**Kick-off memo: sub-micro digital servo for park flyers**

We sell model-aircraft parts online under our own brand, and builders keep asking for a stronger servo that drops into the beds their small airframes already have. We want a sub-micro digital position servo to move ailerons, elevators and rudders. Plan for 50,000 a year.

**Fit**
- The opening is 24 × 12 mm, with a relief for the lead at one end. Two 1.7 mm wood screws stand 27.8 mm apart. There is room for 36 mm overall length on the mounting face, 16.5 mm of depth below it and 15 mm of height above it.
- Customers' horns have a 25-tooth, 4.9 mm spline and a 2 mm self-tapping screw.
- The plug is the usual three-way one at 2.54 mm, for 0.64 mm square pins, on at least 200 mm of lead.
- Mass is 10 g at most, lead not counted.

**Performance at 6 V**
- 0.196 N·m stalled, and 0.67 kg on a 10 mm horn as running load.
- 600°/s unloaded, and at least 80° each way.
- Free play at the horn no more than 2.5°.
- The receiver supplies 4.8 to 6.0 V and can spare 4.8 W per servo.

**Use**
Fair-weather flying, with dust and damp air but no fuel. Most returns come from surfaces that jam on the bench: a few seconds of stall must not strip or burn the servo. It travels in a thin bag, so nothing loose may catch or bend.

**Money**
It sells at about $18, so the factory cost should stay under $5.

**Where it will be made**
Our plant builds small drives. It has a toolroom, machining and gear cutting, presswork, plastics moulding and electronics assembly. Outside suppliers cover castings, sintered parts, springs, motors, cable sets and catalogue hardware.

---

Sizes are in mm. Heights are above the servo's base, y runs along the body from its middle, and the output is at the +y end.

## What the horn asks of a 12 mm wide box

The stalled 0.196 N·m is 19.6 N on a 10 mm horn. The running load is 0.67 × 9.81 × 0.010 = 0.066 N·m, a third of that. The speed of 600°/s is 100 rpm. The load cases are running, stall, a horn pull at stall, and the output driven against its end stop.

## Getting 202 : 1 between motor and horn

1. **Motor.** I choose an iron-cored brushed motor, 10 across, 8 over its flats and 10.8 long in the can. It draws 0.8 A stalled at 6 V, which is the 4.8 W allowed. A coreless motor would respond faster, but the $5 cost decides against it.

2. **Ratio.** The motor gives 1.5 mN·m stalled and 25,000 rpm free. At 202 : 1 and an estimated 68% efficiency, the output gets 1.5 × 202 × 0.68 = 206 mN·m. At 100 rpm the motor turns at 20,200 rpm, which leaves 1.5 × (1 − 20.2/25) = 0.29 mN·m for drag.

3. **Four stages on two axes.** With every gear on its own axis in line, motor and output would stand 5.8 + 3 × 5.85 = 23.35 apart. Even a 24 long body with 1.05 end walls has only 21.9 inside. So gears 1 and 3 share a pin at y = 0.15, and gear 2 shares the output axis at y = 6.0. Three stages would save height. But with the last at 2.8 : 1, the other two would need 8.5 : 1 each: 85-tooth wheels of module 0.12 in the same room.

4. **Teeth.** The pairs are 9 : 51, 10 : 40, 11 : 35 and 10 : 28. Modules rise from 0.195 to 0.3 and faces from 0.55 to 3.8, as the torque does. The last mesh carries 0.196 / 0.0042 = 47 N round the pitch circle, or 50 N along the line of pressure. Its root stress is 47 / (3.8 × 0.3 × 0.45) = 92 MPa at stall and about 31 MPa running, with one pair carrying and a form factor of 0.45.

5. **Metal teeth, nylon hub.** Moulded PA6 would come out with its teeth, bore and spline finished, and cost least. But nylon yields at about 80 MPa dry and 45 damp, and the 92 MPa of a stall passes even the dry yield. So gears 1 to 3 and the toothed rim of the output gear are cut from high-strength aluminium, which yields at about 500. The rest of the output gear is nylon, for the horn's self-tapping screw to bite in. Seven grooves in the rim's bore key the two together: at stall 0.196 N·m / 3.2 mm = 61 N on 7 × 0.25 × 3.8 = 6.7 mm² gives 9 MPa. The wheels of gears 1 to 3 sit on their pinions with a light press and retaining compound, which sees about 4 MPa of shear at stall. The 0.34 cm³ of aluminium weighs 0.34 × (2.8 − 1.1) = 0.6 g more than nylon, where brass would add 2.5 and pass the 10 g. The wear of the metal teeth has to be tested. The motor pinion is brass, because only 0.23 of metal lies between its bore and tooth roots.

## Holding the output straight

6. **One ball bearing, one long shaft.** A 5 × 8 × 2 bearing sits directly under the spline. A second one below would cost more and take height from the gears. Instead, the feedback potentiometer's 1.4 shaft runs up into the output gear and steadies its lower end. At stall it takes an estimated 50 N sideways over the 4.35 between its bush and the gear. Held at both ends, that is 50 × 4.35 / 2 = 109 N·mm, or about 400 MPa, so the shaft is hard-drawn stainless and stays fully round there.

7. **Feedback.** A magnetic sensor would not wear, but it would need a magnet on the output and a chip beside it. The potentiometer reads the output directly and also serves as gear 2's axle.

8. **End stops.** The controller works to ±90°. A lug on the output gear meets ribs in the top case at ±95°. The contact is about 1.4 mm², so at stall 0.196 N·m / 4.6 mm = 43 N gives 31 MPa. Ledges above the teeth add to the 0.2 overlap beside them, where the walls allow no more.

## A case that opens at both ends

9. **Three pieces.** Motor, potentiometer and board enter from below, and the gears from above. A tub with one lid cannot serve both sides of a fixed deck. So a middle case holds the deck, between a top case with the mounting tabs and a bottom cover. The seams are at 6.4 and 14.8.

10. **Four long screws.** Screws of 1 × 18 clamp both seams from below and reach 3.75 into the top case. The servo opens again without damage, which helps with returns.

11. **Thin walls where the wheels pass.** Side walls are 1.0. The 10.0 wheel of gear 1 leaves only 0.57 beside it, so that hollow is kept short.

12. **Material.** ABS, moulded with half a degree of draft. At 50,000 a year the moulds are spread over enough pieces; milling these ribs and seats would not meet the cost.

## Electronics and lead

13. **Board.** A 9.0 × 20.6 × 0.6 FR4 board lies near the floor. Motor tags and potentiometer legs solder straight into it, so the lead's own cores are the only wires inside. The bridge is rated at 1.8 A against the 0.8 A stall. A 3.3 V regulator leaves 1.5 V in hand at the lowest supply. Driven straight back from full speed, the motor would draw 0.8 × (1 + 20.2/25) = 1.45 A, or 8.7 W. So the controller shorts it until it has stopped, and only then drives it back.

14. **Jammed surfaces.** When the wiper stands still under full drive for a second, the controller cuts the duty to a third.

15. **Lead.** Three 1.1 cores leave at the rear through a 0.9 high notch, where the cover pinches them by 0.2. For the bag, the lead is folded and held by a closed rubber tie; a twist tie's two ends would stand free by about 20 each, and catch.

## How each piece is made

- **Three case parts:** moulded ABS. Drafted ribs and open-ended rooms let the cores draw straight.
- **Gears 1 to 3:** aluminium wheels pressed onto aluminium pinions, as a cutter has no room to run out between the two. Each pinion's end is turned down past its roots to take the wheel.
- **Output gear:** PA6 moulded round its aluminium rim, which is cut and broached first. The rim's bore is blasted and primed, so that the nylon bonds to it. The rim lies on the mould's core and stays open below. The stop lug fills the gaps between its teeth, on the side that never meets the pinion.
- **Motor pinion:** drawn brass pinion wire, cut off and drilled.
- **Gear pin:** hardened shafting, cut and ground to length.
- **Control board:** etched, populated and reflowed in panels.
- **Label and insulating pad:** die cut from self-adhesive PET and foam.
- **Bought:** motor, potentiometer, bearing, screws, lead, plug and tie.

## Assembly and service

1. Populate and test the board; solder on the lead with its plug.
2. Press the potentiometer into the middle case from below and stick the pad on it.
3. Press the pinion onto the motor, and the motor in from below.
4. Fit the board, solder it and centre the potentiometer.
5. Turn the case upright. Press in the gear pin, then add greased gears 1, 2 and 3, each with its wheel already pressed onto its pinion.
6. Push the output gear home on its shaft, lug to the rear.
7. Press the bearing into the top case and lower it on.
8. Lay the lead in its notch, fit the cover and drive the screws.
9. Test, label, fold and tie.

For service, the four screws free the top case, and the gears lift out upward.

## Check against the brief

- **Opening 24 × 12:** met, 23.6 × 11.5.
- **Length, depth, height:** met, 32.4 of 36, 14.8 of 16.5 and 13.5 of 15.
- **Mounting screws, horn, plug:** met; 1.9 holes at 27.8 for the 1.7 screws, 25 teeth at 4.9 with a 1.6 hole for the 2 mm screw, three ways at 2.54.
- **Lead:** met, about 260 outside the case against 200.
- **Mass:** to be weighed with the board populated; about 9.1 g, of which bought parts are 4.8 g.
- **Supply and power:** not shown at stall. The motor alone takes the whole 4.8 W at 6 V, and the electronics' 5 mA add 0.03 W, so the controller has to cap the stall current, at a small cost in torque. To be tested on a quick reversal. The shorted motor takes nothing from the receiver, and from rest it starts back at 0.8 A, which is 4.8 W again; the peak and the response are to be tested.
- **Travel:** met, ±90° against ±80°.
- **Stall torque:** to be tested. The motor's 206 mN·m is only 5% over the need, on an estimated efficiency and before the losses of bridge and lead. If it falls short, the motor must change, as more ratio would cost speed. The teeth hold it, with 92 MPa against a yield of about 500.
- **Running load:** to be tested. About 31 MPa would be at the limit of nylon's endurance; it is far below that of the aluminium, where wear decides.
- **Speed:** to be tested; it depends on the train's drag.
- **Free play:** to be tested; estimated at 2° with the axes as drawn. Axes 0.05 further apart, inside their 0.1 zone, add 2 × 0.05 × tan 24° / 4.3 = 0.010 rad, or 0.6°. That passes the 2.5° allowed, so the zone has to be tightened.
- **Survives a jam:** to be tested. The first second is at full torque, which puts 92 MPa on teeth that yield at about 500; there is no clutch or fuse. The winding's heat, at 4.8 W and then at a third of the duty, has to be worked out.
- **Dust and damp air:** to be tested; the case has no seals.
- **Bagged without loose parts:** to be tested in the bag. The lead is folded, and its closed tie has no ends to catch.
- **Factory cost:** not costed. The brushed motor, the single bearing and moulded cases serve it; cut aluminium gears work against it. The seven aluminium pieces and the bought parts have to be priced first against the $5.

The weak spots that stay open:
- With play and mould scatter, the stop faces may see an estimated 60 MPa, which is past the yield of ABS and damp nylon. The lug hangs from only 0.3 of nylon above the rim, so it may also lean on the wall at stall. Beyond ±90° the controller must cut the duty to a third at once, which would leave 20 MPa.
- Nylon shrinks away from the rim's bore as it cools, and nothing grips the rim from below. Only the bond keeps it from working loose and sinking 0.25 onto gear 3, so the bond has to be tested, and the bore needs a ring groove for the nylon to lock into, which isn't in the model yet.
- At the edge of the moulding scatter, tooth contact ratios fall to about 1, one more reason to tighten the axes' zone.
- There are no seals and the bearing is an open one, yet fair weather brings dust and damp air too. The board needs a varnish and the bearing shields, with which it is 2.5 wide instead of 2 and takes 0.5 more height; neither is drawn.

design.py (build123d, millimetres) builds the pieces and their assembly, and ends with product, the parts list, where each made piece names the folder of its shop programs. Its other words: bodies: what moves as one, the first standing still; joins: how the copies of a body hold; joints: a tree, each at 0 in the pose drawn; flexible: thin and springy; stops: copies that meet at the end of a range; couples: gears, screws, belts and cables; cables: drawn only; order: each copy with the way it comes from, and how far; show: about six seconds of the product at work; in_place: wound, tied or threaded where it sits; yearly: how many are made in a year; spec: the ratings, loads, sizes and flows of such a product; drives: what moves each axis; tools: tool points with their payload; tolerances: datums, sizes and fits that matter, by piece. Part 1 of 2:

FILE: design.py
"""Sub-micro digital aircraft servo: four metal spur stages between a cored motor and a splined output."""

import math
from collections import namedtuple

from build123d import *


# Fits, on the diameter; nylon has its sizes as conditioned
run_play, snug, slip, free_play = 0.04, 0.02, 0.05, 0.1
tight, press = 0.03, 0.1  # interference on a plain face, and on crush ribs
crush_r, crush_ribs = 0.4, 6
end_float = 0.15
# The moulds' bands lie about the sizes as drawn, so that running fits stay close and press fits tight
bore_band, press_band, journal_band, ribbed_band = [-0.03, 0.035], [-0.04, 0.03], [-0.035, 0.04], [-0.045, 0.045]
axis_zone, motor_zone, pin_l_band = 0.1, 0.11, 0.02

# Case
case_l, case_w, case_h = 23.6, 11.5, 25.5
corner_r = 1.0
draft_angle = 0.5
wall, plate_t = 1.0, 1.05  # side walls; end walls, roof and bearing lip
floor_t, deck_t = 1.0, 1.05
low_seam, top_seam, seam_break = 6.4, 14.8, 0.15  # the upper seam lies at the underside of the tabs
deck_z = 13.8  # the gear deck is sunk below the upper seam
deck_under = deck_z - deck_t
pilot_h, pilot_play, pilot_lead_in = 0.7, 0.05, 0.3  # tongues and ridges that locate the cover and the top case
tongue_t, tongue_l = 0.62, 0.7
ridge_t, ridge_l, ridge_h, ridge_y, waist_ridge_l = 1.0, 4.0, 2.2, -6.4, 1.4
key_rib_w, key_rib_h = 1.0, 0.35
lead_in, inside_r = 0.15, 0.3
base_edge_r = 0.15

tab_span, tab_t, tab_edge_r = 32.4, 1.8, 0.2
tab_pitch, tab_hole_d = 27.8, 1.9
shoulder_z, crest_z, crest_y, shoulder_r = 21.0, 23.4, 2.5, 0.35
cap_z, cap_edge_r = 23.7, 0.3
cap_foot_z = shoulder_z - 0.6
cap_foot = (5.35, 4.7, -11.4, 11.6)  # half width, half width of the nose, nose y, tail y
cap_top = (5.15, 4.3, -10.2, 11.5)
cap_waist_y = -1.0  # the cap starts to narrow here
shield_z, shield_nose_y, shield_nose_w = 24.0, -2.9, 6.0
rib_w, rib_h, rib_pitch, rib_start_y = 0.7, 0.12, 1.1, -2.3
rib_lengths = (2.9, 2.7, 3.1, 3.3, 3.7)
boss_d, boss_edge_r, boss_blend_r = 9.7, 0.3, 0.2
label_w, label_l, label_r, label_t, label_y = 8.0, 6.0, 0.6, 0.1, -6.5
label_play, label_sink = 0.1, 0.15
gear_room_z, roof_z = shoulder_z - wall, cap_z - label_sink - plate_t

screw_d, screw_l, screw_head_d, screw_head_h = 1.0, 18.0, 1.9, 0.5
screw_x, screw_y = 4.3, 10.4
screw_seat_z, screw_seat_r = 0.55, 1.02
screw_hole_d, screw_pilot_d, screw_pilot_l = 1.1, 0.8, 4.5
post_r, top_post_r, board_pad_r = 1.5, 1.35, 2.2

# Axes
output_y = 6.0
centres, motor_centres = 5.85, 5.8
pin_y = output_y - centres
motor_y = pin_y - motor_centres
travel, stop_angle = 90, 95  # each way from neutral: the controller's limit, and the hard stops beyond it

# Gear train, 202 : 1
# Contact ratios are 1.37, 1.34, 1.30 and 1.24; they stay at 1.1 or more with the bores' play.
Stage = namedtuple("Stage", "centres module pinion_teeth pinion_shift pinion_d wheel_teeth wheel_shift wheel_d face")
stage_1 = Stage(motor_centres, 0.195, 9, 0.85, 2.38, 51, -1.1, 10.0, 0.55)
stage_2 = Stage(centres, 0.23, 10, 0.72, 3.0, 40, -0.26, 9.62, 0.85)
stage_3 = Stage(centres, 0.245, 11, 0.92, 3.5, 35, 0.06, 9.2, 2.1)
stage_4 = Stage(centres, 0.3, 10, 0.4, 3.82, 28, 0.15, 9.0, 3.8)
blended_stages = (stage_1, stage_2)  # their wheels' gaps are wide at the foot, and their teeth are loaded most often
pressure_angle, backlash = 20, 0.02  # with the play of the bores, under 2 degrees at the output
tip_room, root_round = 0.07, 0.35  # the round of the roots is in modules
gear_gap, thrust_h = 0.25, 0.05  # overlapping wheels stay apart when a gear lifts by the end float
wheel_room = 0.1  # round the wheels' tips; the walls are hollowed for it
gate_room = 0.4  # for the stub of the output gear's gate, under its lug
wheel_press = 0.01  # of the wheels on their pinions; retaining compound carries the torque
gear_1_z = deck_z + free_play
gear_2_z = gear_1_z + stage_1.face + gear_gap
gear_3_z = gear_2_z + stage_2.face + gear_gap
output_z = gear_3_z + stage_3.face + gear_gap
gear_top_z = output_z + stage_4.face
pin_d, pin_l, pin_seat_l, pin_press, pin_float = 1.0, 11.6, 2.0, 0.01, 0.1
pin_boss_d, pin_top_boss_d, pin_lead_in, pin_chamfer = 2.2, 2.3, 0.3, 0.1
pin_z = gear_1_z - pin_seat_l
pinion_l, pinion_z = 1.5, deck_z - 0.1
pinion_bore, pinion_mouth, knurl_d = 1.0, 1.2, 1.07  # pressed onto the knurl of the motor's shaft

# Output
spline_d, spline_root_d, spline_teeth = 4.9, 4.45, 25  # 25-tooth micro horn spline
spline_top = 28.3
horn_hole_d, horn_hole_l = 1.6, 4.5  # for a 2 mm thread-forming horn screw
bearing_bore, bearing_od, bearing_w = 5.0, 8.0, 2.0  # MR85
inner_ring_od, outer_ring_id = 5.8, 7.1
bearing_z = case_h - plate_t - bearing_w
shaft_hole_d = 5.3
output_face = stage_4.face + 0.3  # the nylon closes over the rim
rim_in_r, rim_keys, rim_key_r = 3.2, 7, 0.25  # the metal rim, and the grooves that key it to the nylon
core_in_r, core_out_r, core_depth = 1.7, 2.8, 2.6
spokes, spoke_t = 6, 0.6
sweep_r = 4.85  # room of the stop lug and of gear 2 in the top case
lug_in_r, lug_half_angle, lug_play = 3.5, 15, 0.07  # the lug hangs from the nylon over the rim
lug_r, lug_drop = sweep_r - lug_play, output_z - gear_3_z - gate_room
stop_in_r, stop_out_r, stop_half_angle = stage_4.wheel_d / 2 + lug_play, 5.5, 6
ledge_r, ledge_z = 4.15, gear_top_z + end_float + thrust_h  # the stop ribs reach in over the teeth, and let the bearing pass
recess_r, recess_z = 4.65, bearing_z + 0.4  # round the mouth of the bearing pocket, for the nib on the lug

# Motor
motor_d, motor_flats, motor_l, motor_cap_l, motor_edge = 10.0, 8.0, 10.8, 1.5, 0.55
motor_boss_d, motor_boss_l, motor_tail_d, motor_tail_l = 3.6, 0.6, 3.0, 0.95
motor_shaft_d = 1.0
armature_d, armature_l = 6.6, 6.5
tag_x, tag_w, tag_t = 3.0, 0.8, 0.2
guide_w, guide_t, guide_l, guide_pitch = 1.3, 1.0, 5.0, 4.2  # the front pair runs into the ribs beside the posts
motor_seat_d, motor_seat_bore, motor_preload = 2.6, 1.4, 0.04  # the cover's floor is the spring

# Potentiometer
pot_d, pot_h, pot_seat_h = 8.6, 3.4, 2.0
pot_bush_d, pot_peg_d, pot_peg_x = 2.6, 1.0, -3.0
pot_shaft_d, pot_flat = 1.4, 0.4  # the flat lies pot_flat from the axis
pot_journal_l, pot_key_l = 2.4, 2.5  # in the output gear: the full round, then the flat
leg_x, leg_pitch, leg_w, leg_t, leg_shank_w = -3.3, 1.6, 0.5, 0.3, 1.2
pad_w, pad_l, pad_r, pad_t, pad_x = 5.0, 6.0, 1.0, 1.0, 0.3

# Board
board_w, board_l, board_t, board_notch_r = 9.0, 20.6, 0.6, 1.7
board_z = deck_under - motor_l - board_t
solder_tail, point_l, point_w = 0.25, 0.4, 0.15  # tags and legs end in points, which find their holes from 0.3 off
tag_hole_d, leg_hole_d, wire_hole_d = 1.1, 0.9, 0.6
tail_hole_d = motor_tail_d + free_play
wire_hole_y, wire_hole_pitch = 7.5, 1.3
tag_spots = [(side * tag_x, motor_y) for side in (-1, 1)]
leg_spots = [(leg_x, output_y + k * leg_pitch) for k in (-1, 0, 1)]
wire_spots = [(k * wire_hole_pitch, wire_hole_y) for k in (1, 0, -1)]  # signal, supply, ground
solder_room, solder_rim = 0.7, 0.3  # for the hand-soldered joints: under the board, and round their holes

# Lead and plug
core_d = 1.1
notch_w, notch_h = 3 * core_d + 0.1, 0.9  # the notch pinches the lead by 0.2 against the cover
lead_z = low_seam + notch_h / 2
plug_l, plug_w, plug_t, plug_pitch = 13.6, 7.9, 2.6, 2.54  # JR servo plug, for 0.64 square pins
plug_key, plug_grip_l = 0.85, 4.8
plug_dimple_d, plug_dimple_x = 0.7, 8.7
plug_cell, plug_nose_t = 1.55, 0.6
latch_root, latch_tip, window_end = 3.5, 7.0, 8.7
socket_start = 2.0
plug_at, plug_heading = (-55.3, 13.5, plug_w / 2), 130.5
tie_at, tie_heading = (-41.2, 16.3, 3.6), 17
tie_w, tie_t = 2.0, 0.3
tie_loop = (3.5, 3.3)  # inside half width and half height
# The folded lead: x, y, z of its middle core, and the roll of the ribbon from upright.
lead_way = [
    (-0.8, 14.7, 6.1, 100), (-3.8, 16.9, 4.0, 105), (-8.1, 17.1, 3.3, 50), (-13.7, 16.5, 3.5, 15), (-20.1, 15.6, 3.9, -10),
    (-27.0, 15.2, 4.0, -20), (-33.8, 14.9, 3.9, -20), (-39.4, 14.4, 3.9, -5), (-42.7, 13.2, 3.9, -5), (-45.2, 10.2, 3.5, -10),
    (-47.0, 5.9, 3.0, -5), (-48.9, 1.9, 2.5, 0), (-52.0, -0.3, 2.4, -15), (-55.2, -0.2, 2.4, -20), (-57.3, 2.1, 2.4, -20),
    (-57.2, 6.2, 2.6, -20), (-55.4, 9.8, 2.7, -10), (-51.2, 14.1, 2.4, -10), (-47.0, 16.2, 2.8, 0), (-43.0, 18.1, 3.1, -5),
    (-39.3, 19.7, 3.2, -5), (-34.1, 22.7, 2.9, 0), (-28.6, 26.7, 3.0, 0), (-24.7, 29.9, 3.5, 15), (-21.6, 29.7, 3.7, 10),
    (-19.6, 27.7, 3.3, 5), (-19.7, 24.9, 2.6, -10), (-22.6, 22.3, 2.4, -20), (-26.5, 21.6, 2.3, -25), (-31.1, 20.4, 2.3, -30),
    (-36.1, 18.2, 2.4, -20), (-40.3, 16.2, 2.3, -40), (-44.4, 14.3, 2.8, -40), (-47.2, 10.9, 3.1, -55), (-48.8, 6.5, 2.7, -45),
    (-50.6, 2.5, 2.1, -40), (-53.5, 1.2, 2.4, -35), (-56.0, 2.1, 3.7, -10), (-56.6, 4.9, 5.6, 20), (-54.4, 8.2, 6.4, 25),
    (-51.1, 10.4, 6.8, -15), (-47.2, 12.6, 6.7, -35), (-43.5, 15.4, 5.4, -25), (-39.4, 16.3, 5.1, -35), (-33.5, 17.0, 4.9, -40),
    (-26.6, 17.6, 4.9, -25), (-21.5, 18.0, 5.6, -10), (-18.1, 20.2, 6.4, -20), (-17.5, 23.2, 6.6, -20), (-19.5, 25.7, 6.1, -10),
    (-23.9, 25.6, 4.8, 5), (-29.1, 23.0, 4.0, 25), (-34.6, 20.4, 3.7, 15), (-40.2, 18.1, 3.9, 5), (-44.0, 16.5, 4.7, 15),
    (-48.3, 12.8, 6.0, 30), (-51.0, 11.5, 5.6, 25), (-53.0, 11.6, 4.9, 15),
]

on_floor = (Align.CENTER, Align.CENTER, Align.MIN)
hanging = (Align.CENTER, Align.CENTER, Align.MAX)
lean = math.tan(math.radians(draft_angle))
corners = [(sx * screw_x, sy * screw_y) for sx in (-1, 1) for sy in (-1, 1)]


def level(z):
    return Plane.XY.offset(z)


def polar(r, angle):
    return r * math.cos(math.radians(angle)), r * math.sin(math.radians(angle))


def case_outline(z, inset=0.0):
    """The case's section at height z, drawn in by inset."""
    with BuildSketch(level(z)) as outline:
        RectangleRounded(case_w - 2 * inset, case_l - 2 * inset, max(corner_r - inset, 0.2))
    return outline.sketch


def case_room(z, depth, post=post_r):
    """The drafted room behind an open end at height z, with a screw post in each corner. A negative depth goes down."""
    way = math.copysign(1, depth)
    with BuildPart() as room:
        with BuildSketch(Plane((0, 0, z), x_dir=(1, 0, 0), z_dir=(0, 0, way))):
            Rectangle(case_w - 2 * wall, case_l - 2 * plate_t)
        extrude(amount=abs(depth), taper=draft_angle)
        fillet(room.edges().group_by(Axis.Z)[-1 if depth > 0 else 0], inside_r)
        reach = abs(depth) + 2 * lead_in
        radii = (post, post + lean * reach)[::int(way)]
        with Locations(*[(x, y, min(z, z + depth) - lead_in) for x, y in corners]):
            Cone(*radii, reach, align=on_floor, mode=Mode.SUBTRACT)
    return room.part


def sector(z, r_in, r_out, middle, half_angle, centre=(0, 0)):
    """A piece of a ring at height z."""
    with BuildSketch(Plane((*centre, z))) as piece:
        with BuildLine():
            outer = CenterArc((0, 0), r_out, middle - half_angle, 2 * half_angle)
            inner = CenterArc((0, 0), r_in, middle - half_angle, 2 * half_angle)
            Line(outer @ 0, inner @ 0)
            Line(outer @ 1, inner @ 1)
        make_face()
    return piece.sketch


def ribbed_seat(z, d):
    """The section of a seat on the output axis, whose crush ribs grip a part of diameter d."""
    with BuildSketch(Plane((0, output_y, z))) as seat:
        Circle((d + slip) / 2)
        with PolarLocations((d - press) / 2 + crush_r, crush_ribs, start_angle=30):
            Circle(crush_r, mode=Mode.SUBTRACT)
    return seat.sketch


def wheel_well(y, r, z, depth):
    """The drafted room of radius r for a wheel, behind an open end at height z. A negative depth goes down."""
    with BuildPart() as well:
        with BuildSketch(Plane((0, y, z), x_dir=(1, 0, 0), z_dir=(0, 0, math.copysign(1, depth)))):
            Circle(r + lean * abs(depth))
        extrude(amount=abs(depth), taper=draft_angle)
    return well.part


def motor_room(z, depth):
    """What the motor's can needs of the two front posts, behind an open end at height z. A negative depth goes down."""
    with BuildPart() as room:
        with BuildSketch(Plane((0, motor_y, z), x_dir=(1, 0, 0), z_dir=(0, 0, math.copysign(1, depth)))):
            Circle(motor_d / 2 + slip + lean * abs(depth))
            Rectangle(motor_flats + 0.4, motor_d - 0.8, mode=Mode.INTERSECT)
        extrude(amount=abs(depth), taper=draft_angle)
    return room.part


def root_radius(stage, mate_d):
    return stage.centres - mate_d / 2 - tip_room


def tooth_ring(z, stage, teeth, shift, tip_d, mate_d, thinning, first, arcs, blended=False):
    """Involute teeth at height z, each flank of so many arcs, with round roots that clear the mate's tips; the first tooth points along the angle first.

    Blended roots run into the flanks without a corner, and lie a little deeper.
    """
    alpha = math.radians(pressure_angle)
    base_r, tip_r, root_r = stage.module * teeth / 2 * math.cos(alpha), tip_d / 2, root_radius(stage, mate_d)
    foot_r = root_r + root_round * stage.module
    involute = lambda a: math.tan(a) - a
    at_base = (math.pi / 2 + 2 * shift * math.tan(alpha) - thinning / stage.module) / teeth + involute(alpha)
    half = lambda r: math.degrees(at_base - involute(math.acos(min(base_r / r, 1))))
    start_r = max(base_r, foot_r)
    foot_slope = math.degrees(math.acos(base_r / start_r))
    radii = [start_r + (k / (2 * arcs)) ** 1.3 * (tip_r - start_r) for k in range(2 * arcs + 1)]
    step = 360 / teeth
    with BuildSketch(level(z)) as ring:
        with BuildLine():
            for k in range(teeth):
                mid = first + k * step
                for side in (-1, 1):
                    for n in range(arcs):
                        ThreePointArc(*[polar(r, mid + side * half(r)) for r in radii[2 * n:2 * n + 3]])
                    if foot_r < base_r:
                        Line(polar(foot_r, mid + side * half(foot_r)), polar(base_r, mid + side * half(base_r)))
                ThreePointArc(*[polar(tip_r, mid + side * half(tip_r)) for side in (-1, 0, 1)])
                foot, next_foot = polar(foot_r, mid + half(foot_r)), polar(foot_r, mid + step - half(foot_r))
                if blended:
                    TangentArc(foot, next_foot, tangent=polar(-1, mid + half(foot_r) - foot_slope))
                else:
                    ThreePointArc(foot, polar(root_r, mid + step / 2), next_foot)
        make_face()
    return ring.sketch


def wheel_outline(stage):
    """A stage's wheel, with a gap on +X. It carries the backlash."""
    return tooth_ring(0, stage, stage.wheel_teeth, stage.wheel_shift, stage.wheel_d, stage.pinion_d, backlash, 180 / stage.wheel_teeth, 1, stage in blended_stages)


def pinion_outline(stage, z=0):
    """A stage's pinion, with a tooth on +X."""
    return tooth_ring(z, stage, stage.pinion_teeth, stage.pinion_shift, stage.pinion_d, stage.wheel_d, 0, 0, 2)


def solder_tag(width, thickness):
    """A flat tag along Y that hangs from z = 0, passes the board and ends in a point."""
    length = board_t + solder_tail
    with BuildPart() as tag:
        with BuildSketch(Plane.YZ):
            side = [(width / 2, 0), (width / 2, point_l - length), (point_w / 2, -length)]
            Polygon(*[(-y, z) for y, z in side], *side[::-1], align=None)
        extrude(amount=thickness / 2, both=True)
    return tag.part


def cap_outline(z, half_w, nose_half_w, nose_y, tail_y):
    """Plan of the cap: straight sides that curve in toward a square nose."""
    with BuildSketch(level(z)) as plan:
        with BuildLine():
            Polyline((-half_w, cap_waist_y), (-half_w, tail_y), (half_w, tail_y), (half_w, cap_waist_y))
            for side in (-1, 1):
                TangentArc((side * half_w, cap_waist_y), (side * nose_half_w, nose_y), tangent=(0, -1))
            Line((-nose_half_w, nose_y), (nose_half_w, nose_y))
        make_face()
        fillet(plan.vertices().group_by(Axis.Y)[0], 0.5)
        fillet(plan.vertices().group_by(Axis.Y)[-1], 0.85)
    return plan.sketch


def make_bottom_cover():
    with BuildPart() as cover:
        extrude(-case_outline(low_seam).face(), amount=low_seam, taper=draft_angle)
        fillet(cover.edges().group_by(Axis.Z)[0], base_edge_r)
        add(case_room(low_seam, floor_t - low_seam), mode=Mode.SUBTRACT)
        add(motor_room(low_seam, board_z - low_seam), mode=Mode.SUBTRACT)
        # Pads over the screw heads; they back the board without pressing it
        with BuildSketch(level(floor_t)):
            with Locations(*corners):
                Circle(board_pad_r)
            RectangleRounded(case_w - wall, case_l - wall, corner_r - wall / 2, mode=Mode.INTERSECT)
        extrude(amount=board_z - pilot_play - floor_t)
        # A well under each solder joint: the motor's tags, the potentiometer's legs and the lead's clipped ends
        for spots, hole_d in ((tag_spots, tag_hole_d), (leg_spots, leg_hole_d), (wire_spots, wire_hole_d)):
            with BuildSketch(level(floor_t)):
                with Locations(*spots):
                    Circle(hole_d / 2 + solder_rim)
            extrude(amount=board_z - solder_room - floor_t, taper=20, mode=Mode.SUBTRACT)
        # A ring bears on the motor's tail and holds the motor against the deck
        with BuildSketch(Plane((0, motor_y, floor_t))):
            Circle(motor_seat_d / 2)
            Circle(motor_seat_bore / 2, mode=Mode.SUBTRACT)
        extrude(amount=deck_under - motor_l - motor_tail_l + motor_preload - floor_t)
        # The screw heads lie in seats that are open to the corners
        with BuildSketch():
            with GridLocations(2 * (screw_x + screw_seat_r), 2 * (screw_y + screw_seat_r), 2, 2):
                RectangleRounded(4 * screw_seat_r, 4 * screw_seat_r, screw_seat_r)
        extrude(amount=screw_seat_z, mode=Mode.SUBTRACT)
        with Locations(*[(x, y, low_seam) for x, y in corners]):
            Hole(screw_hole_d / 2)
    return cover.part


def make_middle_case():
    inner_x, inner_y = case_w / 2 - wall - pilot_play, case_l / 2 - plate_t - pilot_play
    tongue_y = screw_y - post_r - pilot_play - tongue_l / 2
    web_y = motor_y + motor_d / 2
    under_deck = Plane((0, 0, deck_under), x_dir=(1, 0, 0), z_dir=(0, 0, -1))
    # Place, thickness along X and Y, and height: three tall ridges at the front, two low ones between the wheels
    ridges = [((0, ridge_t / 2 - inner_y), ridge_l, ridge_t, ridge_h)]
    for side in (-1, 1):
        x = side * (inner_x - ridge_t / 2)
        ridges += [((x, ridge_y), ridge_t, ridge_l, ridge_h), ((x, pin_y + centres / 2), ridge_t, waist_ridge_l, pilot_h)]
    with BuildPart() as middle:
        extrude(case_outline(low_seam), amount=top_seam - low_seam, taper=draft_angle)
        chamfer(middle.edges().group_by(Axis.Z)[0], seam_break)
        add(case_room(low_seam, deck_under - low_seam), mode=Mode.SUBTRACT)
        add(motor_room(low_seam, deck_under - motor_edge / 2 - low_seam), mode=Mode.SUBTRACT)
        add(case_room(top_seam, deck_z - top_seam), mode=Mode.SUBTRACT)
        # Ribs beside the posts run on as tongues into the cover
        with BuildSketch(under_deck):
            with GridLocations(motor_flats + wall, 2 * tongue_y + 0.4, 2, 2):
                Rectangle(wall, tongue_l + 0.6)
        extrude(amount=deck_under - low_seam, taper=draft_angle)
        with BuildSketch(level(low_seam)):
            with GridLocations(2 * inner_x - tongue_t, 2 * tongue_y, 2, 2):
                Rectangle(tongue_t, tongue_l)
        extrude(amount=-pilot_h)
        chamfer(middle.edges().group_by(Axis.Z)[0], 0.2)
        # Ridges enter the top case; the tall ones guide it before the gear pin meets its hole
        for spot, size_x, size_y, height in ridges:
            with BuildSketch(Plane((*spot, deck_z))):
                Rectangle(size_x + 0.4, size_y + 0.4)
            extrude(amount=top_seam - deck_z)
            with BuildSketch(Plane((*spot, top_seam))):
                Rectangle(size_x, size_y)
            extrude(amount=height)
            chamfer(middle.edges(Select.LAST).group_by(Axis.Z)[-1], pilot_lead_in)
        # Room for the wheels of gears 1 and 2
        ridge_top = top_seam + pilot_h
        for y, stage, floor_z in ((pin_y, stage_1, deck_z), (output_y, stage_2, gear_2_z - gear_gap)):
            add(wheel_well(y, stage.wheel_d / 2 + wheel_room, ridge_top, floor_z - ridge_top), mode=Mode.SUBTRACT)
        # Crush ribs grip the motor's flats and take its torque; a fifth presses it toward the web
        with BuildSketch(under_deck):
            with Locations((0, -motor_y)):
                with GridLocations(motor_flats - press + guide_w, guide_pitch, 2, 2):
                    Rectangle(guide_w, guide_t)
                with Locations((0, motor_d / 2 - tight)):
                    Rectangle(guide_t, guide_t, align=(Align.CENTER, Align.MIN))
        extrude(amount=guide_l, taper=draft_angle)
        # Seat of the potentiometer, and the web that holds the gear pin
        with BuildSketch(level(deck_under)):
            with Locations((0, output_y)):
                Circle(pot_d / 2 + wall)
                Rectangle(case_w, case_l, align=(Align.CENTER, Align.MIN))
            with Locations((0, web_y)):
                Rectangle(pin_boss_d, pin_boss_d, align=(Align.CENTER, Align.MIN))
            Rectangle(case_w - 1.5 * wall, case_l - 1.5 * wall, mode=Mode.INTERSECT)
        extrude(amount=-pot_seat_h)
        with BuildSketch(Plane.YZ):
            reach = motor_edge - free_play
            Polygon((web_y, deck_under), (web_y - reach, deck_under), (web_y, deck_under - reach), align=None)
        extrude(amount=pin_boss_d / 2, both=True)
        extrude(ribbed_seat(deck_under, pot_d), amount=-pot_seat_h, mode=Mode.SUBTRACT)
        with Locations((0, output_y, deck_under - pot_seat_h)):
            Cone(pot_d / 2 + lead_in, pot_d / 2 - lead_in, 0.3, align=on_floor, mode=Mode.SUBTRACT)
        # Thrust faces: a boss for gear 1, and a horseshoe for gear 2 that stands clear of gear 1
        with Locations((0, pin_y, deck_z)):
            Cylinder(pin_boss_d / 2, gear_1_z - deck_z, align=on_floor)
        extrude(sector(deck_z, pot_bush_d / 2 - 0.2, pot_bush_d / 2 + 0.85, 90, 110, (0, output_y)), amount=gear_2_z - deck_z)
        # The deck grips the motor's boss and the potentiometer's bush, and so takes the side loads of both shafts
        for y, d in ((motor_y, motor_boss_d), (output_y, pot_bush_d)):
            with Locations(Plane((0, y, deck_under), z_dir=(0, 0, -1))):
                CounterSinkHole((d - tight) / 2, d / 2 + lead_in, gear_2_z - deck_under, 90)
        with Locations((pot_peg_x, output_y, deck_z)):
            Hole((pot_peg_d + free_play) / 2, deck_t)
        # Seat of the gear pin: a light press, which ABS bears for good; it keeps the pin upright until the top case shuts it in
        with Locations((0, pin_y, gear_1_z)):
            CounterSinkHole((pin_d - pin_press) / 2, pin_d / 2 + lead_in, pin_seat_l, 90)
        with Locations(*[(x, y, low_seam) for x, y in corners]):
            Cone(screw_hole_d / 2 + lean * (top_seam - low_seam), screw_hole_d / 2, top_seam - low_seam, align=on_floor, mode=Mode.SUBTRACT)
        # Notch for the lead
        with Locations((0, case_l / 2, low_seam)):
            Box(notch_w, 3 * wall, notch_h, align=on_floor, mode=Mode.SUBTRACT)
    return middle.part


def top_case_skin():
    """The top case's outside, solid."""
    with BuildPart() as arched:
        extrude(case_outline(top_seam), amount=crest_z + 1 - top_seam, taper=draft_angle)
        with BuildSketch(Plane.YZ):
            with BuildLine():
                for end in (-1, 1):
                    TangentArc((crest_y, crest_z), (end * case_l / 2, shoulder_z), tangent=(end, 0))
                Polyline((-case_l / 2, shoulder_z), (-case_l / 2, case_h), (case_l / 2, case_h), (case_l / 2, shoulder_z))
            make_face()
        extrude(amount=case_w, both=True, mode=Mode.SUBTRACT)
        arch = arched.edges().filter_by(lambda edge: edge.bounding_box().min.Z > cap_foot_z)
        crest = arch.filter_by(GeomType.LINE).sort_by(Axis.Z)[-1]
        fillet([edge for edge in arch if edge != crest], shoulder_r)
    with BuildPart() as cap:
        loft([cap_outline(cap_foot_z, *cap_foot), cap_outline(cap_z, *cap_top)], ruled=True)
        fillet(cap.edges().group_by(Axis.Z)[-1], cap_edge_r)
    with BuildPart() as tabs:
        with BuildSketch(level(top_seam)):
            RectangleRounded(case_w, tab_span, corner_r)
        extrude(amount=tab_t, taper=draft_angle)
        fillet(tabs.edges().group_by(Axis.Z)[-1], tab_edge_r)
    with BuildPart() as shield:
        with BuildSketch(level(cap_z)):
            with BuildLine():
                flank_x = boss_d / 2 - 0.15
                for side in (-1, 1):
                    TangentArc((side * flank_x, output_y), (side * shield_nose_w / 2, shield_nose_y), tangent=(0, -1))
                Line((-flank_x, output_y), (flank_x, output_y))
                Line((-shield_nose_w / 2, shield_nose_y), (shield_nose_w / 2, shield_nose_y))
            make_face()
        extrude(amount=shield_z + boss_blend_r - cap_z, taper=20)
        # Its top blends into the bearing boss
        with BuildSketch(Plane.YZ.shift_origin((0, output_y, shield_z))) as relief:
            with Locations((boss_d / 2 - 0.02, 0)):
                Rectangle(boss_d, wall, align=(Align.MIN, Align.MIN))
            fillet(relief.vertices().group_by(Axis.X)[0].sort_by(Axis.Y)[0], boss_blend_r)
        revolve(axis=Axis((0, output_y, 0), (0, 0, 1)), mode=Mode.SUBTRACT)
    with BuildPart() as skin:
        add(arched)
        add(cap)
        add(tabs)
        add(shield)
        # Ribs on the shield, and the bearing boss
        with BuildSketch(level(shield_z)):
            for k, length in enumerate(rib_lengths):
                with Locations(((k - 2) * rib_pitch, rib_start_y)):
                    Rectangle(rib_w, length, align=(Align.CENTER, Align.MIN))
        extrude(amount=rib_h)
        with Locations((0, output_y, cap_z - cap_edge_r)):
            Cone(boss_d / 2 + 0.03, boss_d / 2, case_h - cap_z + cap_edge_r, align=on_floor)
        fillet(skin.edges().group_by(Axis.Z)[-1], boss_edge_r)
        with BuildSketch(level(cap_z)):
            with Locations((0, label_y)):
                RectangleRounded(label_w + 2 * label_play, label_l + 2 * label_play, label_r + label_play)
        extrude(amount=-label_sink, mode=Mode.SUBTRACT)
    return skin.part


def make_top_case():
    skin = top_case_skin()
    with BuildPart() as top:
        add(skin)
        add(case_room(top_seam, gear_room_z - top_seam, top_post_r), mode=Mode.SUBTRACT)
        # Room under the cap
        with BuildSketch(level(gear_room_z)):
            wide, narrow, nose_y = cap_foot[0] - wall, cap_foot[1] - 1.7, cap_foot[2] + 1.6
            Polygon((-wide, output_y), (-wide, -5), (-narrow, nose_y), (narrow, nose_y), (wide, -5), (wide, output_y), align=None)
        extrude(amount=roof_z - gear_room_z, taper=5, mode=Mode.SUBTRACT)
        # Collar of the bearing pocket
        with Locations((0, output_y, bearing_z)):
            Cylinder(bearing_od / 2 + wall, roof_z - bearing_z, align=on_floor)
        # Room for gear 2 and for the output wheel with its lug; it thins the walls beside them
        add(wheel_well(output_y, sweep_r, top_seam, bearing_z - top_seam), mode=Mode.SUBTRACT)
        # Ribs behind the tall side ridges locate the case lengthwise
        with BuildSketch(Plane((0, ridge_y + ridge_l / 2 + key_rib_w / 2, gear_room_z), x_dir=(1, 0, 0), z_dir=(0, 0, -1))):
            with GridLocations(case_w - 2 * wall, 1, 2, 1):
                Rectangle(2 * key_rib_h, key_rib_w)
        extrude(amount=gear_room_z - top_seam, taper=draft_angle)
        # Recess for the lug's nib; the stop ribs close its ends
        rib_angle = stop_angle + lug_half_angle + stop_half_angle
        recess = sector(bearing_z, outer_ring_id / 2, recess_r, 90, rib_angle, (0, output_y))
        extrude(recess, amount=recess_z - bearing_z, mode=Mode.SUBTRACT)
        # Stop ribs on the side walls, outside the teeth, each with a ledge above them; they meet the lug over its whole height
        for side in (-1, 1):
            for in_r, foot_z in ((stop_in_r, output_z - lug_drop), (ledge_r, ledge_z)):
                rib = sector(recess_z, in_r, stop_out_r, 90 + side * rib_angle, stop_half_angle, (0, output_y))
                extrude(-rib.face(), amount=recess_z - foot_z, taper=draft_angle)
        # Boss of the gear pin, with a wide lead-in; the seat bears 27 MPa at stall
        with Locations((0, pin_y, gear_top_z + end_float)):
            Cylinder(pin_top_boss_d / 2, roof_z - gear_top_z - end_float, align=on_floor)
        with Locations(Plane((0, pin_y, gear_top_z + end_float), z_dir=(0, 0, -1))):
            CounterSinkHole((pin_d + snug) / 2, pin_d / 2 + pin_lead_in, pin_z + pin_l + pin_float - gear_top_z - end_float, 120)
        # Bearing pocket; its lip bears on the outer ring only
        extrude(ribbed_seat(bearing_z, bearing_od), amount=bearing_w, mode=Mode.SUBTRACT)
        with Locations((0, output_y, bearing_z)):
            Cone(bearing_od / 2 + free_play, bearing_od / 2 - press, 0.4, align=on_floor, mode=Mode.SUBTRACT)
            Cylinder(inner_ring_od / 2 + 0.2, bearing_w + free_play, align=on_floor, mode=Mode.SUBTRACT)
            Cylinder(shaft_hole_d / 2, case_h - bearing_z, align=on_floor, mode=Mode.SUBTRACT)
        # Pilot holes of the screws, with a lead-in
        with Locations(*[(x, y, top_seam) for x, y in corners]):
            taper = lean * screw_pilot_l / 2
            Cone(screw_pilot_d / 2 + taper, screw_pilot_d / 2 - taper, screw_pilot_l, align=on_floor, mode=Mode.SUBTRACT)
            Cone(screw_hole_d / 2, screw_pilot_d / 2 - taper, 0.3, align=on_floor, mode=Mode.SUBTRACT)
        with Locations((0, 0, top_seam)):
            with GridLocations(1, tab_pitch, 1, 2):
                Cylinder(tab_hole_d / 2, tab_t, align=on_floor, mode=Mode.SUBTRACT)
    return top.part


def hub_diameter(pinion_stage):
    """The plain end of a pinion, turned down just past its roots; it carries the wheel."""
    return 2 * root_radius(pinion_stage, pinion_stage.wheel_d) - 0.04


def gear_wheel(wheel_stage, pinion_stage):
    """A wheel, bored for the end of the next stage's pinion."""
    with BuildPart() as wheel:
        extrude(wheel_outline(wheel_stage), amount=wheel_stage.face)
        Hole((hub_diameter(pinion_stage) - wheel_press) / 2)
    return wheel.part


def gear_pinion(wheel_stage, pinion_stage, height, shaft_d, collar_h=thrust_h):
    """A pinion that stands on its wheel and runs greased on its shaft. A plain collar keeps end thrust off the teeth."""
    face = wheel_stage.face
    with BuildPart() as pinion:
        extrude(pinion_outline(pinion_stage, face), amount=height - collar_h - face)
        Cylinder(hub_diameter(pinion_stage) / 2, height, align=on_floor)
        with Locations(Plane((0, 0, 0), z_dir=(0, 0, -1))):
            CounterSinkHole((shaft_d + run_play) / 2, shaft_d / 2 + lead_in, height, 90)
    return pinion.part


def make_gear_1_wheel():
    return gear_wheel(stage_1, stage_2)


def make_gear_1_pinion():
    return gear_pinion(stage_1, stage_2, gear_3_z - gear_1_z, pin_d)


def make_gear_2_wheel():
    return gear_wheel(stage_2, stage_3)


def make_gear_2_pinion():
    """Gear 2 floats between the deck's horseshoe and the output gear."""
    return gear_pinion(stage_2, stage_3, output_z - end_float - gear_2_z, pot_shaft_d)


def make_gear_3_wheel():
    return gear_wheel(stage_3, stage_4)


def make_gear_3_pinion():
    """The top case's boss bears inside its roots, so it needs no collar."""
    return gear_pinion(stage_3, stage_4, gear_top_z - gear_3_z, pin_d, 0)


def make_output_rim(below=0):
    """The output gear's teeth. Each groove in the bore lies under a tooth. Carried on below, it is the rim's way into the nylon."""
    outline = wheel_outline(stage_4)
    with BuildPart() as rim:
        extrude(outline, amount=stage_4.face)
        if below:
            extrude(outline, amount=-below)
        Hole(rim_in_r)
        with PolarLocations(rim_in_r, rim_keys, start_angle=180 / stage_4.wheel_teeth):
            Hole(rim_key_r)
    return rim.part


def make_output_gear():
    """Nylon, moulded round the metal rim."""
    seat_z, spline_z, top_z = bearing_z - end_float - output_z, case_h - output_z, spline_top - output_z
    rim = make_output_rim(lug_drop + lead_in)
    with BuildPart() as gear:
        # It closes over the rim inside the roots, so that the pinion can lift by its end float
        Cylinder(root_radius(stage_4, stage_4.pinion_d) - tip_room, output_face, align=on_floor)
        # Stop lug, on the side that never meets the pinion; its nib rises beside the bearing
        lug = sector(0, lug_in_r, lug_r + lean * output_face, 180, lug_half_angle)
        extrude(lug, amount=output_face, taper=draft_angle)
        extrude(lug, amount=-lug_drop)
        nib = sector(0, ledge_r - lug_play, recess_r - lug_play + lean * output_face, 180, lug_half_angle)
        extrude(nib, amount=recess_z - end_float - thrust_h - output_z, taper=draft_angle)
        # Room of the rim, open below, where the mould's core bears it; the lug fills the gaps of its teeth
        add(rim, mode=Mode.SUBTRACT)
        # Shoulder, and a journal that is a push fit in the bearing
        Cylinder(inner_ring_od / 2, seat_z, align=on_floor)
        Cylinder((bearing_bore - snug) / 2, spline_z, align=on_floor)
        # Spline, with a lead-in for the horn
        with BuildSketch(level(spline_z)):
            step = 360 / spline_teeth
            Polygon(*[polar(d / 2, (k + part) * step) for k in range(spline_teeth)
                      for d, part in ((spline_root_d, -0.38), (spline_d, -0.14), (spline_d, 0.14), (spline_root_d, 0.38))], align=None)
        extrude(amount=top_z - spline_z)
        with BuildSketch(Plane.XZ):
            Polygon((spline_d / 2 - 0.15, top_z), (spline_d / 2 + 0.1, top_z - 0.25), (spline_d / 2 + 0.1, top_z), align=None)
        revolve(axis=Axis.Z, mode=Mode.SUBTRACT)
        with Locations((0, 0, top_z)):
            CounterSinkHole(horn_hole_d / 2, horn_hole_d / 2 + 0.25, horn_hole_l, 90)
        # Cored from below, round the hub
        with BuildSketch(Plane.XZ):
            Polygon((core_in_r, 0), (core_out_r, 0), (core_out_r - 0.1, core_depth), (core_in_r + 0.1, core_depth), align=None)
        revolve(axis=Axis.Z, mode=Mode.SUBTRACT)
        # Spokes tie the rim to the hub, so that the mesh doesn't tilt the lug off its stop or into the wall
        with BuildSketch(Plane((0, 0, core_depth), x_dir=(1, 0, 0), z_dir=(0, 0, -1))):
            with PolarLocations((core_in_r + core_out_r) / 2, spokes):
                Rectangle(core_out_r - core_in_r + spoke_t, spoke_t)
        extrude(amount=core_depth, taper=draft_angle)
        # The round of the bore steadies the gear on the potentiometer's shaft; the D is tight on its flat, and the floor stops on its end
        with Locations(Plane((0, 0, 0), z_dir=(0, 0, -1))):
            CounterSinkHole((pot_shaft_d + snug) / 2, pot_shaft_d / 2 + lead_in, pot_journal_l + end_float, 90)
        with BuildSketch():
            Circle((pot_shaft_d - tight) / 2)
            with Locations((pot_flat - tight / 2, 0)):
                Rectangle(1, 2, align=(Align.MIN, Align.CENTER), mode=Mode.SUBTRACT)
        extrude(amount=pot_journal_l + pot_key_l, mode=Mode.SUBTRACT)
    return gear.part


def make_motor_pinion():
    with BuildPart() as pinion:
        extrude(pinion_outline(stage_1), amount=pinion_l)
        with Locations(Plane((0, 0, 0), z_dir=(0, 0, -1))):
            CounterSinkHole(pinion_bore / 2, pinion_mouth / 2, pinion_l, 90)
    return pinion.part


def make_gear_pin():
    with BuildPart() as pin:
        Cylinder(pin_d / 2, pin_l, align=on_floor)
        chamfer(pin.edges().filter_by(GeomType.CIRCLE), pin_chamfer)
    return pin.part


def make_control_board():
    with BuildPart() as board:
        with BuildSketch():
            Rectangle(board_w, board_l)
            for spots, d in ((corners, 2 * board_notch_r), ([(0, motor_y)], tail_hole_d), (tag_spots, tag_hole_d), (leg_spots, leg_hole_d), (wire_spots, wire_hole_d)):
                with Locations(*spots):
                    Circle(d / 2, mode=Mode.SUBTRACT)
        extrude(amount=board_t)
    return board.part


def make_label():
    with BuildPart() as label:
        with BuildSketch():
            RectangleRounded(label_w, label_l, label_r)
        extrude(amount=label_t)
    return label.part


def make_insulating_pad():
    with BuildPart() as pad:
        with BuildSketch():
            RectangleRounded(pad_w, pad_l, pad_r)
        extrude(amount=pad_t)
    return pad.part


# Bought parts

def make_motor():
    """Can, magnets and plastic brush cap; the front face is z = 0. The tail pilots the board."""
    tag = solder_tag(tag_w, tag_t)
    with BuildPart() as motor:
        with BuildSketch():
            Circle(motor_d / 2)
            Rectangle(motor_flats, motor_d + 1, mode=Mode.INTERSECT)
        extrude(amount=-motor_l)
        chamfer(motor.edges().group_by(Axis.Z)[-1], motor_edge)
        Cylinder(motor_boss_d / 2, motor_boss_l, align=on_floor)
        with Locations((0, 0, -motor_l)):
            Cylinder(motor_tail_d / 2, motor_tail_l, align=hanging)
            with GridLocations(2 * tag_x, 1, 2, 1):
                add(tag)
        chamfer(motor.edges().group_by(Axis.Z)[0], pilot_lead_in)
        Hole(motor_shaft_d / 2 + 0.02)
        with Locations((0, 0, -motor_boss_l)):
            Cylinder(armature_d / 2 + 0.2, motor_l - motor_boss_l - motor_cap_l, align=hanging, mode=Mode.SUBTRACT)
    return motor.part


def make_motor_rotor():
    with BuildPart() as rotor:
        with Locations((0, 0, pinion_z + pinion_l - deck_under)):
            Cylinder(motor_shaft_d / 2, pinion_z + pinion_l - deck_under + motor_l + motor_boss_l, align=hanging)
        chamfer(rotor.edges().filter_by(GeomType.CIRCLE), 0.1)
        # Straight knurl under the pinion, drawn plain over its crests
        with Locations((0, 0, pinion_z - deck_under)):
            Cylinder(knurl_d / 2, pinion_l - 0.15, align=on_floor)
        # Three wound poles, and the commutator
        with BuildSketch(level(-1)):
            Circle(armature_d / 2)
            with PolarLocations(armature_d / 2, 3):
                Rectangle(4, 0.8, mode=Mode.SUBTRACT)
        extrude(amount=-armature_l)
        with Locations((0, 0, -1 - armature_l)):
            Cylinder(1, 1.8, align=hanging)
    return rotor.part


def make_potentiometer():
    """The face that meets the deck is z = 0. The legs' shoulders stand on the board, which backs it against a push on the spline."""
    leg_l = deck_under - pot_h - board_z - board_t
    tip = solder_tag(leg_w, leg_t)
    with BuildPart() as pot:
        Cylinder(pot_d / 2, pot_h, align=hanging)
        chamfer(pot.edges().group_by(Axis.Z)[-1], 0.2)
        Cylinder(pot_bush_d / 2, deck_t, align=on_floor)
        with Locations((pot_peg_x, 0)):
            Cylinder(pot_peg_d / 2, deck_t - 0.1, align=on_floor)
        with Locations((0, 0, deck_t)):
            Hole((pot_shaft_d + run_play) / 2, deck_t + pot_h - 0.6)
        with Locations(*[(x, y - output_y, -pot_h - leg_l) for x, y in leg_spots]):
            Box(leg_t, leg_shank_w, leg_l, align=on_floor)
            add(tip)
    return pot.part


def make_potentiometer_shaft():
    """Full round through gear 2 and into the output gear, where it bends most: 400 MPa at stall with the horn's pull."""
    key_z, foot_z = output_z + pot_journal_l - deck_under, 0.7 - pot_h
    with BuildPart() as shaft:
        with Locations((0, 0, foot_z)):
            Cylinder(pot_shaft_d / 2, key_z + pot_key_l - foot_z, align=on_floor)
        with Locations((pot_flat, 0, key_z)):
            Box(1, 2, pot_key_l, align=(Align.MIN, Align.CENTER, Align.MIN), mode=Mode.SUBTRACT)
        chamfer(shaft.edges().group_by(Axis.Z)[-1], lead_in)
    return shaft.part


def bearing_ring(outside, inside):
    with BuildPart() as ring:
        Cylinder(outside / 2, bearing_w, align=on_floor)
        Hole(inside / 2)
        chamfer(ring.edges().filter_by(GeomType.CIRCLE), 0.08)
    return ring.part


def make_bearing_inner_ring():
    return bearing_ring(inner_ring_od, bearing_bore)


def make_bearing_outer_ring():
    """With its balls and cage, drawn as one ring"""
    with BuildPart() as ring:
        add(bearing_ring(bearing_od, outer_ring_id))
        with BuildSketch(level(0.2)):
            Circle(outer_ring_id / 2)
            Circle(inner_ring_od / 2 + 0.03, mode=Mode.SUBTRACT)
        extrude(amount=bearing_w - 0.4)
    return ring.part


def make_case_screw():
    with BuildPart() as screw:
        Cylinder(screw_head_d / 2, screw_head_h, align=on_floor)
        fillet(screw.edges().group_by(Axis.Z)[-1], 0.25)
        Cylinder(screw_d / 2, screw_l, align=hanging)
        chamfer(screw.edges().group_by(Axis.Z)[0], 0.25)
        with BuildSketch(level(screw_head_h)):
            Rectangle(1.2, 0.28)
            Rectangle(0.28, 1.2)
        extrude(amount=-0.35, mode=Mode.SUBTRACT)
    return screw.part


def make_plug_housing():
    """The wires enter at x = 0; the three ways lie along z."""
    along = (Align.MIN, Align.CENTER, Align.CENTER)
    from_back = (Align.MIN, Align.MIN, Align.CENTER)
    ways = [k * plug_pitch for k in (-1, 0, 1)]
    with BuildPart() as plug:
        Box(plug_l, plug_t, plug_w, align=along)
        # Two chamfered edges key the plug
        with BuildSketch(Plane.YZ.offset(plug_grip_l)):
            with Locations((plug_t / 2, plug_w / 2), (plug_t / 2, -plug_w / 2)):
                RegularPolygon(plug_key, 4)
        extrude(amount=plug_l, mode=Mode.SUBTRACT)
        with Locations(*[(0, 0, z) for z in ways]):
            Box(plug_l - plug_nose_t, plug_cell, plug_cell, align=along, mode=Mode.SUBTRACT)
            Box(plug_l, 0.9, 0.9, align=along, mode=Mode.SUBTRACT)
        # Latch fingers and their window
        with Locations((latch_root, -plug_t / 2, 0)):
            Box(window_end - latch_root, 0.35, plug_w, align=from_back, mode=Mode.SUBTRACT)
        with Locations((latch_tip, -plug_t / 2, 0)):
            Box(window_end - latch_tip, 0.9, plug_w, align=from_back, mode=Mode.SUBTRACT)
        with Locations(*[(latch_root, -plug_t / 2, z + side * (plug_cell / 2 - 0.1)) for z in ways for side in (-1, 1)]):
            Box(latch_tip - latch_root, 0.9, 0.2, align=from_back, mode=Mode.SUBTRACT)
        # Mark of the ground way
        with Locations((plug_l, plug_t / 2, -plug_pitch + 0.9)):
            Box(5, 0.3, 0.7, mode=Mode.SUBTRACT)
        # Dimple of the gate
        with Locations(Plane((plug_dimple_x, plug_t / 2, 0), z_dir=(0, 1, 0))):
            Hole(plug_dimple_d / 2, 0.15)
    return plug.part


def make_plug_socket():
    """Crimp barrel at x = 0, square socket in front."""
    side, length = plug_cell - 0.05, plug_l - plug_nose_t - socket_start
    with BuildPart() as socket:
        with BuildSketch(Plane.YZ):
            Circle(side / 2)
        extrude(amount=length - 5.8)
        with BuildSketch(Plane.YZ.offset(length - 5.8)):
            Rectangle(side, side)
        extrude(amount=5.8)
        with BuildSketch(Plane.YZ):
            Circle(core_d / 2)
        extrude(amount=3, mode=Mode.SUBTRACT)
        with BuildSketch(Plane.YZ.offset(length)):
            Rectangle(0.64, 0.64)
        extrude(amount=-5.5, mode=Mode.SUBTRACT)
    return socket.part


def make_rubber_tie():
    """A closed loop round the X axis, as stretched over the folded lead."""
    with BuildPart() as tie:
        with BuildSketch(Plane.YZ):
            Ellipse(tie_loop[0] + tie_t, tie_loop[1] + tie_t - 0.05)
            Ellipse(*tie_loop, mode=Mode.SUBTRACT)
        extrude(amount=tie_w / 2, both=True)
    return tie.part


def lead_core(k):
    """The way of one core (1 signal, 0 supply, -1 ground) from its hole in the board to its socket in the plug."""
    up, into_plug = Vector(0, 0, 1), Vector(*polar(1, plug_heading))
    exit_y = case_l / 2
    middle = [Vector(0, exit_y, lead_z), *[Vector(*row[:3]) for row in lead_way], Vector(*plug_at)]
    heading = lambda way, i: ((way[i] - way[i - 1]).normalized() + (way[i + 1] - way[i]).normalized()).normalized()
    way = [middle[0] + Vector(k * core_d, 0, 0)]
    for i, row in enumerate(lead_way, 1):
        aside = heading(middle, i).cross(up).normalized()
        rise, swing = polar(1.6 if row is lead_way[-1] else core_d, row[3])
        way.append(middle[i] + (aside.cross(heading(middle, i)) * rise + aside * swing) * k)
    way.append(middle[-1] + up * k * plug_pitch)
    hole = Vector(*wire_spots[1 - k], board_z + board_t)
    points = [(hole, up), (way[0] - Vector(0, wall, 0), Vector(0, 1, 0)), (way[0], Vector(0, 1, 0)),
              *[(way[i], heading(way, i)) for i in range(1, len(way) - 1)],
              (way[-1], into_plug), (way[-1] + into_plug * (socket_start + 2.8), into_plug)]
    return [["case", [round(v, 3) for v in at], [round(v, 3) for v in toward]] for at, toward in points]

if __name__ == "__main__":
    screw, socket = make_case_screw(), make_plug_socket()
    plug_place = Pos(*plug_at) * Rot(0, 0, plug_heading)
    assembly = Compound(children=[
        Location() * make_middle_case(),  # Middle case-1
        Location() * make_top_case(),  # Top case-1
        Location() * make_bottom_cover(),  # Bottom cover-1
        *[Pos(x, y, screw_seat_z) * Rot(180, 0, 0) * screw for x, y in corners],  # Case screw
        Pos(0, label_y, cap_z - label_sink) * make_label(),  # Label-1
        Pos(0, pin_y, pin_z) * make_gear_pin(),  # Gear pin-1
        Pos(0, motor_y, pinion_z) * Rot(0, 0, 90) * make_motor_pinion(),  # Motor pinion-1
        Pos(0, pin_y, gear_1_z) * Rot(0, 0, -90) * make_gear_1_wheel(),  # Gear 1 wheel-1
        Pos(0, pin_y, gear_1_z) * Rot(0, 0, -90) * make_gear_1_pinion(),  # Gear 1 pinion-1
        Pos(0, output_y, gear_2_z) * Rot(0, 0, -90) * make_gear_2_wheel(),  # Gear 2 wheel-1
        Pos(0, output_y, gear_2_z) * Rot(0, 0, -90) * make_gear_2_pinion(),  # Gear 2 pinion-1
        Pos(0, pin_y, gear_3_z) * Rot(0, 0, 90) * make_gear_3_wheel(),  # Gear 3 wheel-1
        Pos(0, pin_y, gear_3_z) * Rot(0, 0, 90) * make_gear_3_pinion(),  # Gear 3 pinion-1
        Pos(0, output_y, output_z) * Rot(0, 0, -90) * make_output_rim(),  # Output rim-1
        Pos(0, output_y, output_z) * Rot(0, 0, -90) * make_output_gear(),  # Output gear-1
        Pos(0, output_y, bearing_z) * make_bearing_inner_ring(),  # Bearing inner ring-1
        Pos(0, output_y, bearing_z) * make_bearing_outer_ring(),  # Bearing outer ring-1
        Pos(0, motor_y, deck_under) * make_motor(),  # Motor-1
        Pos(0, motor_y, deck_under) * make_motor_rotor(),  # Motor rotor-1
        Pos(0, output_y, deck_under) * make_potentiometer(),  # Potentiometer-1
        Pos(0, output_y, deck_under) * Rot(0, 0, -90) * make_potentiometer_shaft(),  # Potentiometer shaft-1
        Pos(pad_x, output_y, deck_under - pot_h - pad_t) * make_insulating_pad(),  # Insulating pad-1
        Pos(0, 0, board_z) * make_control_board(),  # Control board-1
        plug_place * make_plug_housing(),  # Plug housing-1
        *[plug_place * Pos(socket_start, 0, k * plug_pitch) * socket for k in (1, 0, -1)],  # Plug socket
        Pos(*tie_at) * Rot(0, 0, tie_heading) * make_rubber_tie(),  # Rubber tie-1
    ])

motor_name = "iron-cored brushed DC motor 10 x 8 x 12, 6 V, 0.8 A stall, 25000 rpm, knurled shaft"
pot_name = "servo potentiometer 5 kOhm, 220 degrees, 1.4 mm hard-drawn stainless shaft in a brass bush"
bearing_name = "ball bearing MR85 5x8x2, open"
plug_name = "JR servo plug, 3 ways at 2.54 mm, DC 6 V 3 A"
plug_parts = ["Plug housing-1", "Plug socket-1", "Plug socket-2", "Plug socket-3"]
above, below, z_axis = [0, 0, 1], [0, 0, -1], [0, 0, 1]
ratio = lambda stage: -stage.wheel_teeth / stage.pinion_teeth
fit = lambda y, z, d, band: {"at": [0, y, z], "d": d, "size": band}
placed_fit = lambda *feature, zone=axis_zone: {**fit(*feature), "position": zone}
on_seam, in_deck, in_pocket = [0, (case_l - wall) / 2, top_seam], deck_z - deck_t / 2, bearing_z + bearing_w / 2

product = {
    "name": "Sub-micro digital aircraft servo",
    "yearly": 50000,
    "pieces": {
        "Top case": {"folder": "top_case", "material": "ABS", "finish": "black plastic"},
        "Middle case": {"folder": "middle_case", "material": "ABS", "finish": "black plastic"},
        "Bottom cover": {"folder": "bottom_cover", "material": "ABS", "finish": "black plastic"},
        "Output gear": {"folder": "output_gear", "material": "PA6", "finish": "white plastic"},
        "Output rim": {"folder": "output_rim", "material": "aluminium 7075", "finish": "aluminium"},
        "Gear 1 wheel": {"folder": "gear_1_wheel", "material": "aluminium 7075", "finish": "aluminium"},
        "Gear 1 pinion": {"folder": "gear_1_pinion", "material": "aluminium 7075", "finish": "aluminium"},
        "Gear 2 wheel": {"folder": "gear_2_wheel", "material": "aluminium 7075", "finish": "aluminium"},
        "Gear 2 pinion": {"folder": "gear_2_pinion", "material": "aluminium 7075", "finish": "aluminium"},
        "Gear 3 wheel": {"folder": "gear_3_wheel", "material": "aluminium 7075", "finish": "aluminium"},
        "Gear 3 pinion": {"folder": "gear_3_pinion", "material": "aluminium 7075", "finish": "aluminium"},
        "Motor pinion": {"folder": "motor_pinion", "material": "brass C360", "finish": "brass"},
        "Gear pin": {"folder": "gear_pin", "material": "hardened shaft steel", "finish": "steel"},
        "Control board": {"folder": "control_board", "material": "FR4", "finish": "green plastic"},
        "Label": {"folder": "label", "material": "PET", "finish": "black plastic"},
        "Insulating pad": {"folder": "insulating_pad", "material": "foam", "finish": "dark grey rubber"},
        "Case screw": {"bought": "thread-forming screw 1 x 18, thin pan head, cross recess", "material": "steel", "finish": "zinc steel", "grams": 0.12,
                       "threads": [{"male": True, "d": screw_d, "pitch": -0.4, "from": [0, 0, 0], "to": [0, 0, -screw_l]}]},
        "Bearing inner ring": {"bought": bearing_name, "material": "bearing steel 100Cr6", "finish": "steel", "grams": 0.1},
        "Bearing outer ring": {"bought": bearing_name, "material": "bearing steel 100Cr6", "finish": "steel", "grams": 0.2},
        "Motor": {"bought": motor_name, "material": "steel", "finish": "zinc steel", "grams": 1.9},
        "Motor rotor": {"bought": motor_name, "material": "steel", "finish": "steel", "grams": 1.1},
        "Potentiometer": {"bought": pot_name, "finish": "black plastic", "grams": 0.55},
        "Potentiometer shaft": {"bought": pot_name, "material": "steel", "finish": "steel", "grams": 0.1},
        "Plug housing": {"bought": plug_name, "material": "PA6", "finish": "black plastic", "grams": 0.2},
        "Plug socket": {"bought": plug_name, "material": "phosphor bronze", "finish": "brass", "grams": 0.05},
        "Rubber tie": {"bought": "closed rubber band, 5 across and 2 wide", "material": "rubber", "finish": "dark grey rubber", "grams": 0.02, "flexible": True},
    },
    "bodies": {
        "case": ["Middle case-1"],
        "output": ["Output gear-1", "Output rim-1", "Bearing inner ring-1", "Potentiometer shaft-1"],
        "gear 3": ["Gear 3 wheel-1", "Gear 3 pinion-1"],
        "gear 2": ["Gear 2 wheel-1", "Gear 2 pinion-1"],
        "gear 1": ["Gear 1 wheel-1", "Gear 1 pinion-1"],
        "rotor": ["Motor rotor-1", "Motor pinion-1"],
    },
    # The output gear's journal is a push fit in the bearing.
    "joins": [
        ["Gear pin-1", "Middle case-1", "press"],
        ["Potentiometer-1", "Middle case-1", "press"],
        ["Motor-1", "Middle case-1", "press"],  # between crush ribs; the cover holds it against the deck
        ["Motor pinion-1", "Motor rotor-1", "press"],
        ["Gear 1 wheel-1", "Gear 1 pinion-1", "press"],  # these three with retaining compound
        ["Gear 2 wheel-1", "Gear 2 pinion-1", "press"],
        ["Gear 3 wheel-1", "Gear 3 pinion-1", "press"],
        ["Output rim-1", "Output gear-1", "glue"],  # the nylon is moulded round the rim
        ["Bearing outer ring-1", "Top case-1", "press"],
        ["Potentiometer shaft-1", "Output gear-1", "press"],
        ["Insulating pad-1", "Potentiometer-1", "glue"],
        ["Label-1", "Top case-1", "glue"],
        ["Motor-1", "Control board-1", "solder"],
        ["Potentiometer-1", "Control board-1", "solder"],
    ],
    "joints": [
        {"name": "output", "type": "hinge", "on": "case", "moves": "output", "at": [0, output_y, bearing_z + bearing_w / 2], "axis": z_axis, "range": [-stop_angle, stop_angle]},
        {"name": "gear 3", "type": "hinge", "on": "case", "moves": "gear 3", "at": [0, pin_y, gear_3_z], "axis": z_axis},
        # Gear 2 runs on the potentiometer's shaft, which turns with the output; it is hinged on the case here
        {"name": "gear 2", "type": "hinge", "on": "case", "moves": "gear 2", "at": [0, output_y, gear_2_z], "axis": z_axis},
        {"name": "gear 1", "type": "hinge", "on": "case", "moves": "gear 1", "at": [0, pin_y, gear_1_z], "axis": z_axis},
        {"name": "rotor", "type": "hinge", "on": "case", "moves": "rotor", "at": [0, motor_y, deck_under], "axis": z_axis},
    ],
    "stops": [{"joint": "output", "at": end, "between": ["Output gear-1", "Top case-1"]} for end in (-stop_angle, stop_angle)],
    "couples": [
        {"follows": "gear 3", "drive": "output", "ratio": ratio(stage_4), "between": ["Gear 3 pinion-1", "Output rim-1"]},
        {"follows": "gear 2", "drive": "gear 3", "ratio": ratio(stage_3), "between": ["Gear 2 pinion-1", "Gear 3 wheel-1"]},
        {"follows": "gear 1", "drive": "gear 2", "ratio": ratio(stage_2), "between": ["Gear 1 pinion-1", "Gear 2 wheel-1"]},
        {"follows": "rotor", "drive": "gear 1", "ratio": ratio(stage_1), "between": ["Motor pinion-1", "Gear 1 wheel-1"]},
    ],
    # At 6 V: 1.5 mN m x 202 x 0.68 = 0.2 N m stalled, a third of that for good; 20200 rpm against the train's drag / 202 = 600 degrees a second.
    # With one pair of teeth carrying, the roots see about 30 MPa at the rated torque and 90 at stall, thin rims counted; the case has no room for wider teeth.
    # The aluminium yields at about 500; nylon, at 80 dry and 45 damp, would pass its yield at stall.
    "drives": [{"joint": "output", "by": ["Motor-1", "Motor rotor-1"], "rated": 0.066, "peak": 0.196, "speed": 600, "brake": False}],
    # The running load acts on a horn, 10 mm off the axis; the horn is fitted by the user, so the load stands on the spline
    "tools": [{"on": "Output gear-1", "at": [0, output_y, spline_top], "payload_kg": 0.67}],
    # Rails: VBAT, 4.8 to 6 V and 0.8 A at stall, from the receiver by the red and brown cores (28 AWG, plug 3 A) to J1;
    #   +3V3, 5 mA, from regulator U3 for the controller, the bridge's logic and the potentiometer.
    # Motor: bridge U2 (1.8 A), tags soldered into the board at M1. Potentiometer: U1's converter, legs soldered in at RV1.
    # Command pulse: orange core, through R1 to U1. There is no brake, fan or stop button; without pulses U1 lets the motor coast.
    # When the wiper stands still under full drive for a second, U1 cuts the duty to a third, which spares teeth, motor and case.
    # Before it drives the motor back, U1 shorts it until it has stopped, so that a reversal draws no more than a stall.
    "cables": [{"d": core_d, "finish": finish, "through": lead_core(k)}
               for k, finish in ((1, "#f59a52 plastic"), (0, "#b8232b plastic"), (-1, "#3b2a25 plastic"))],
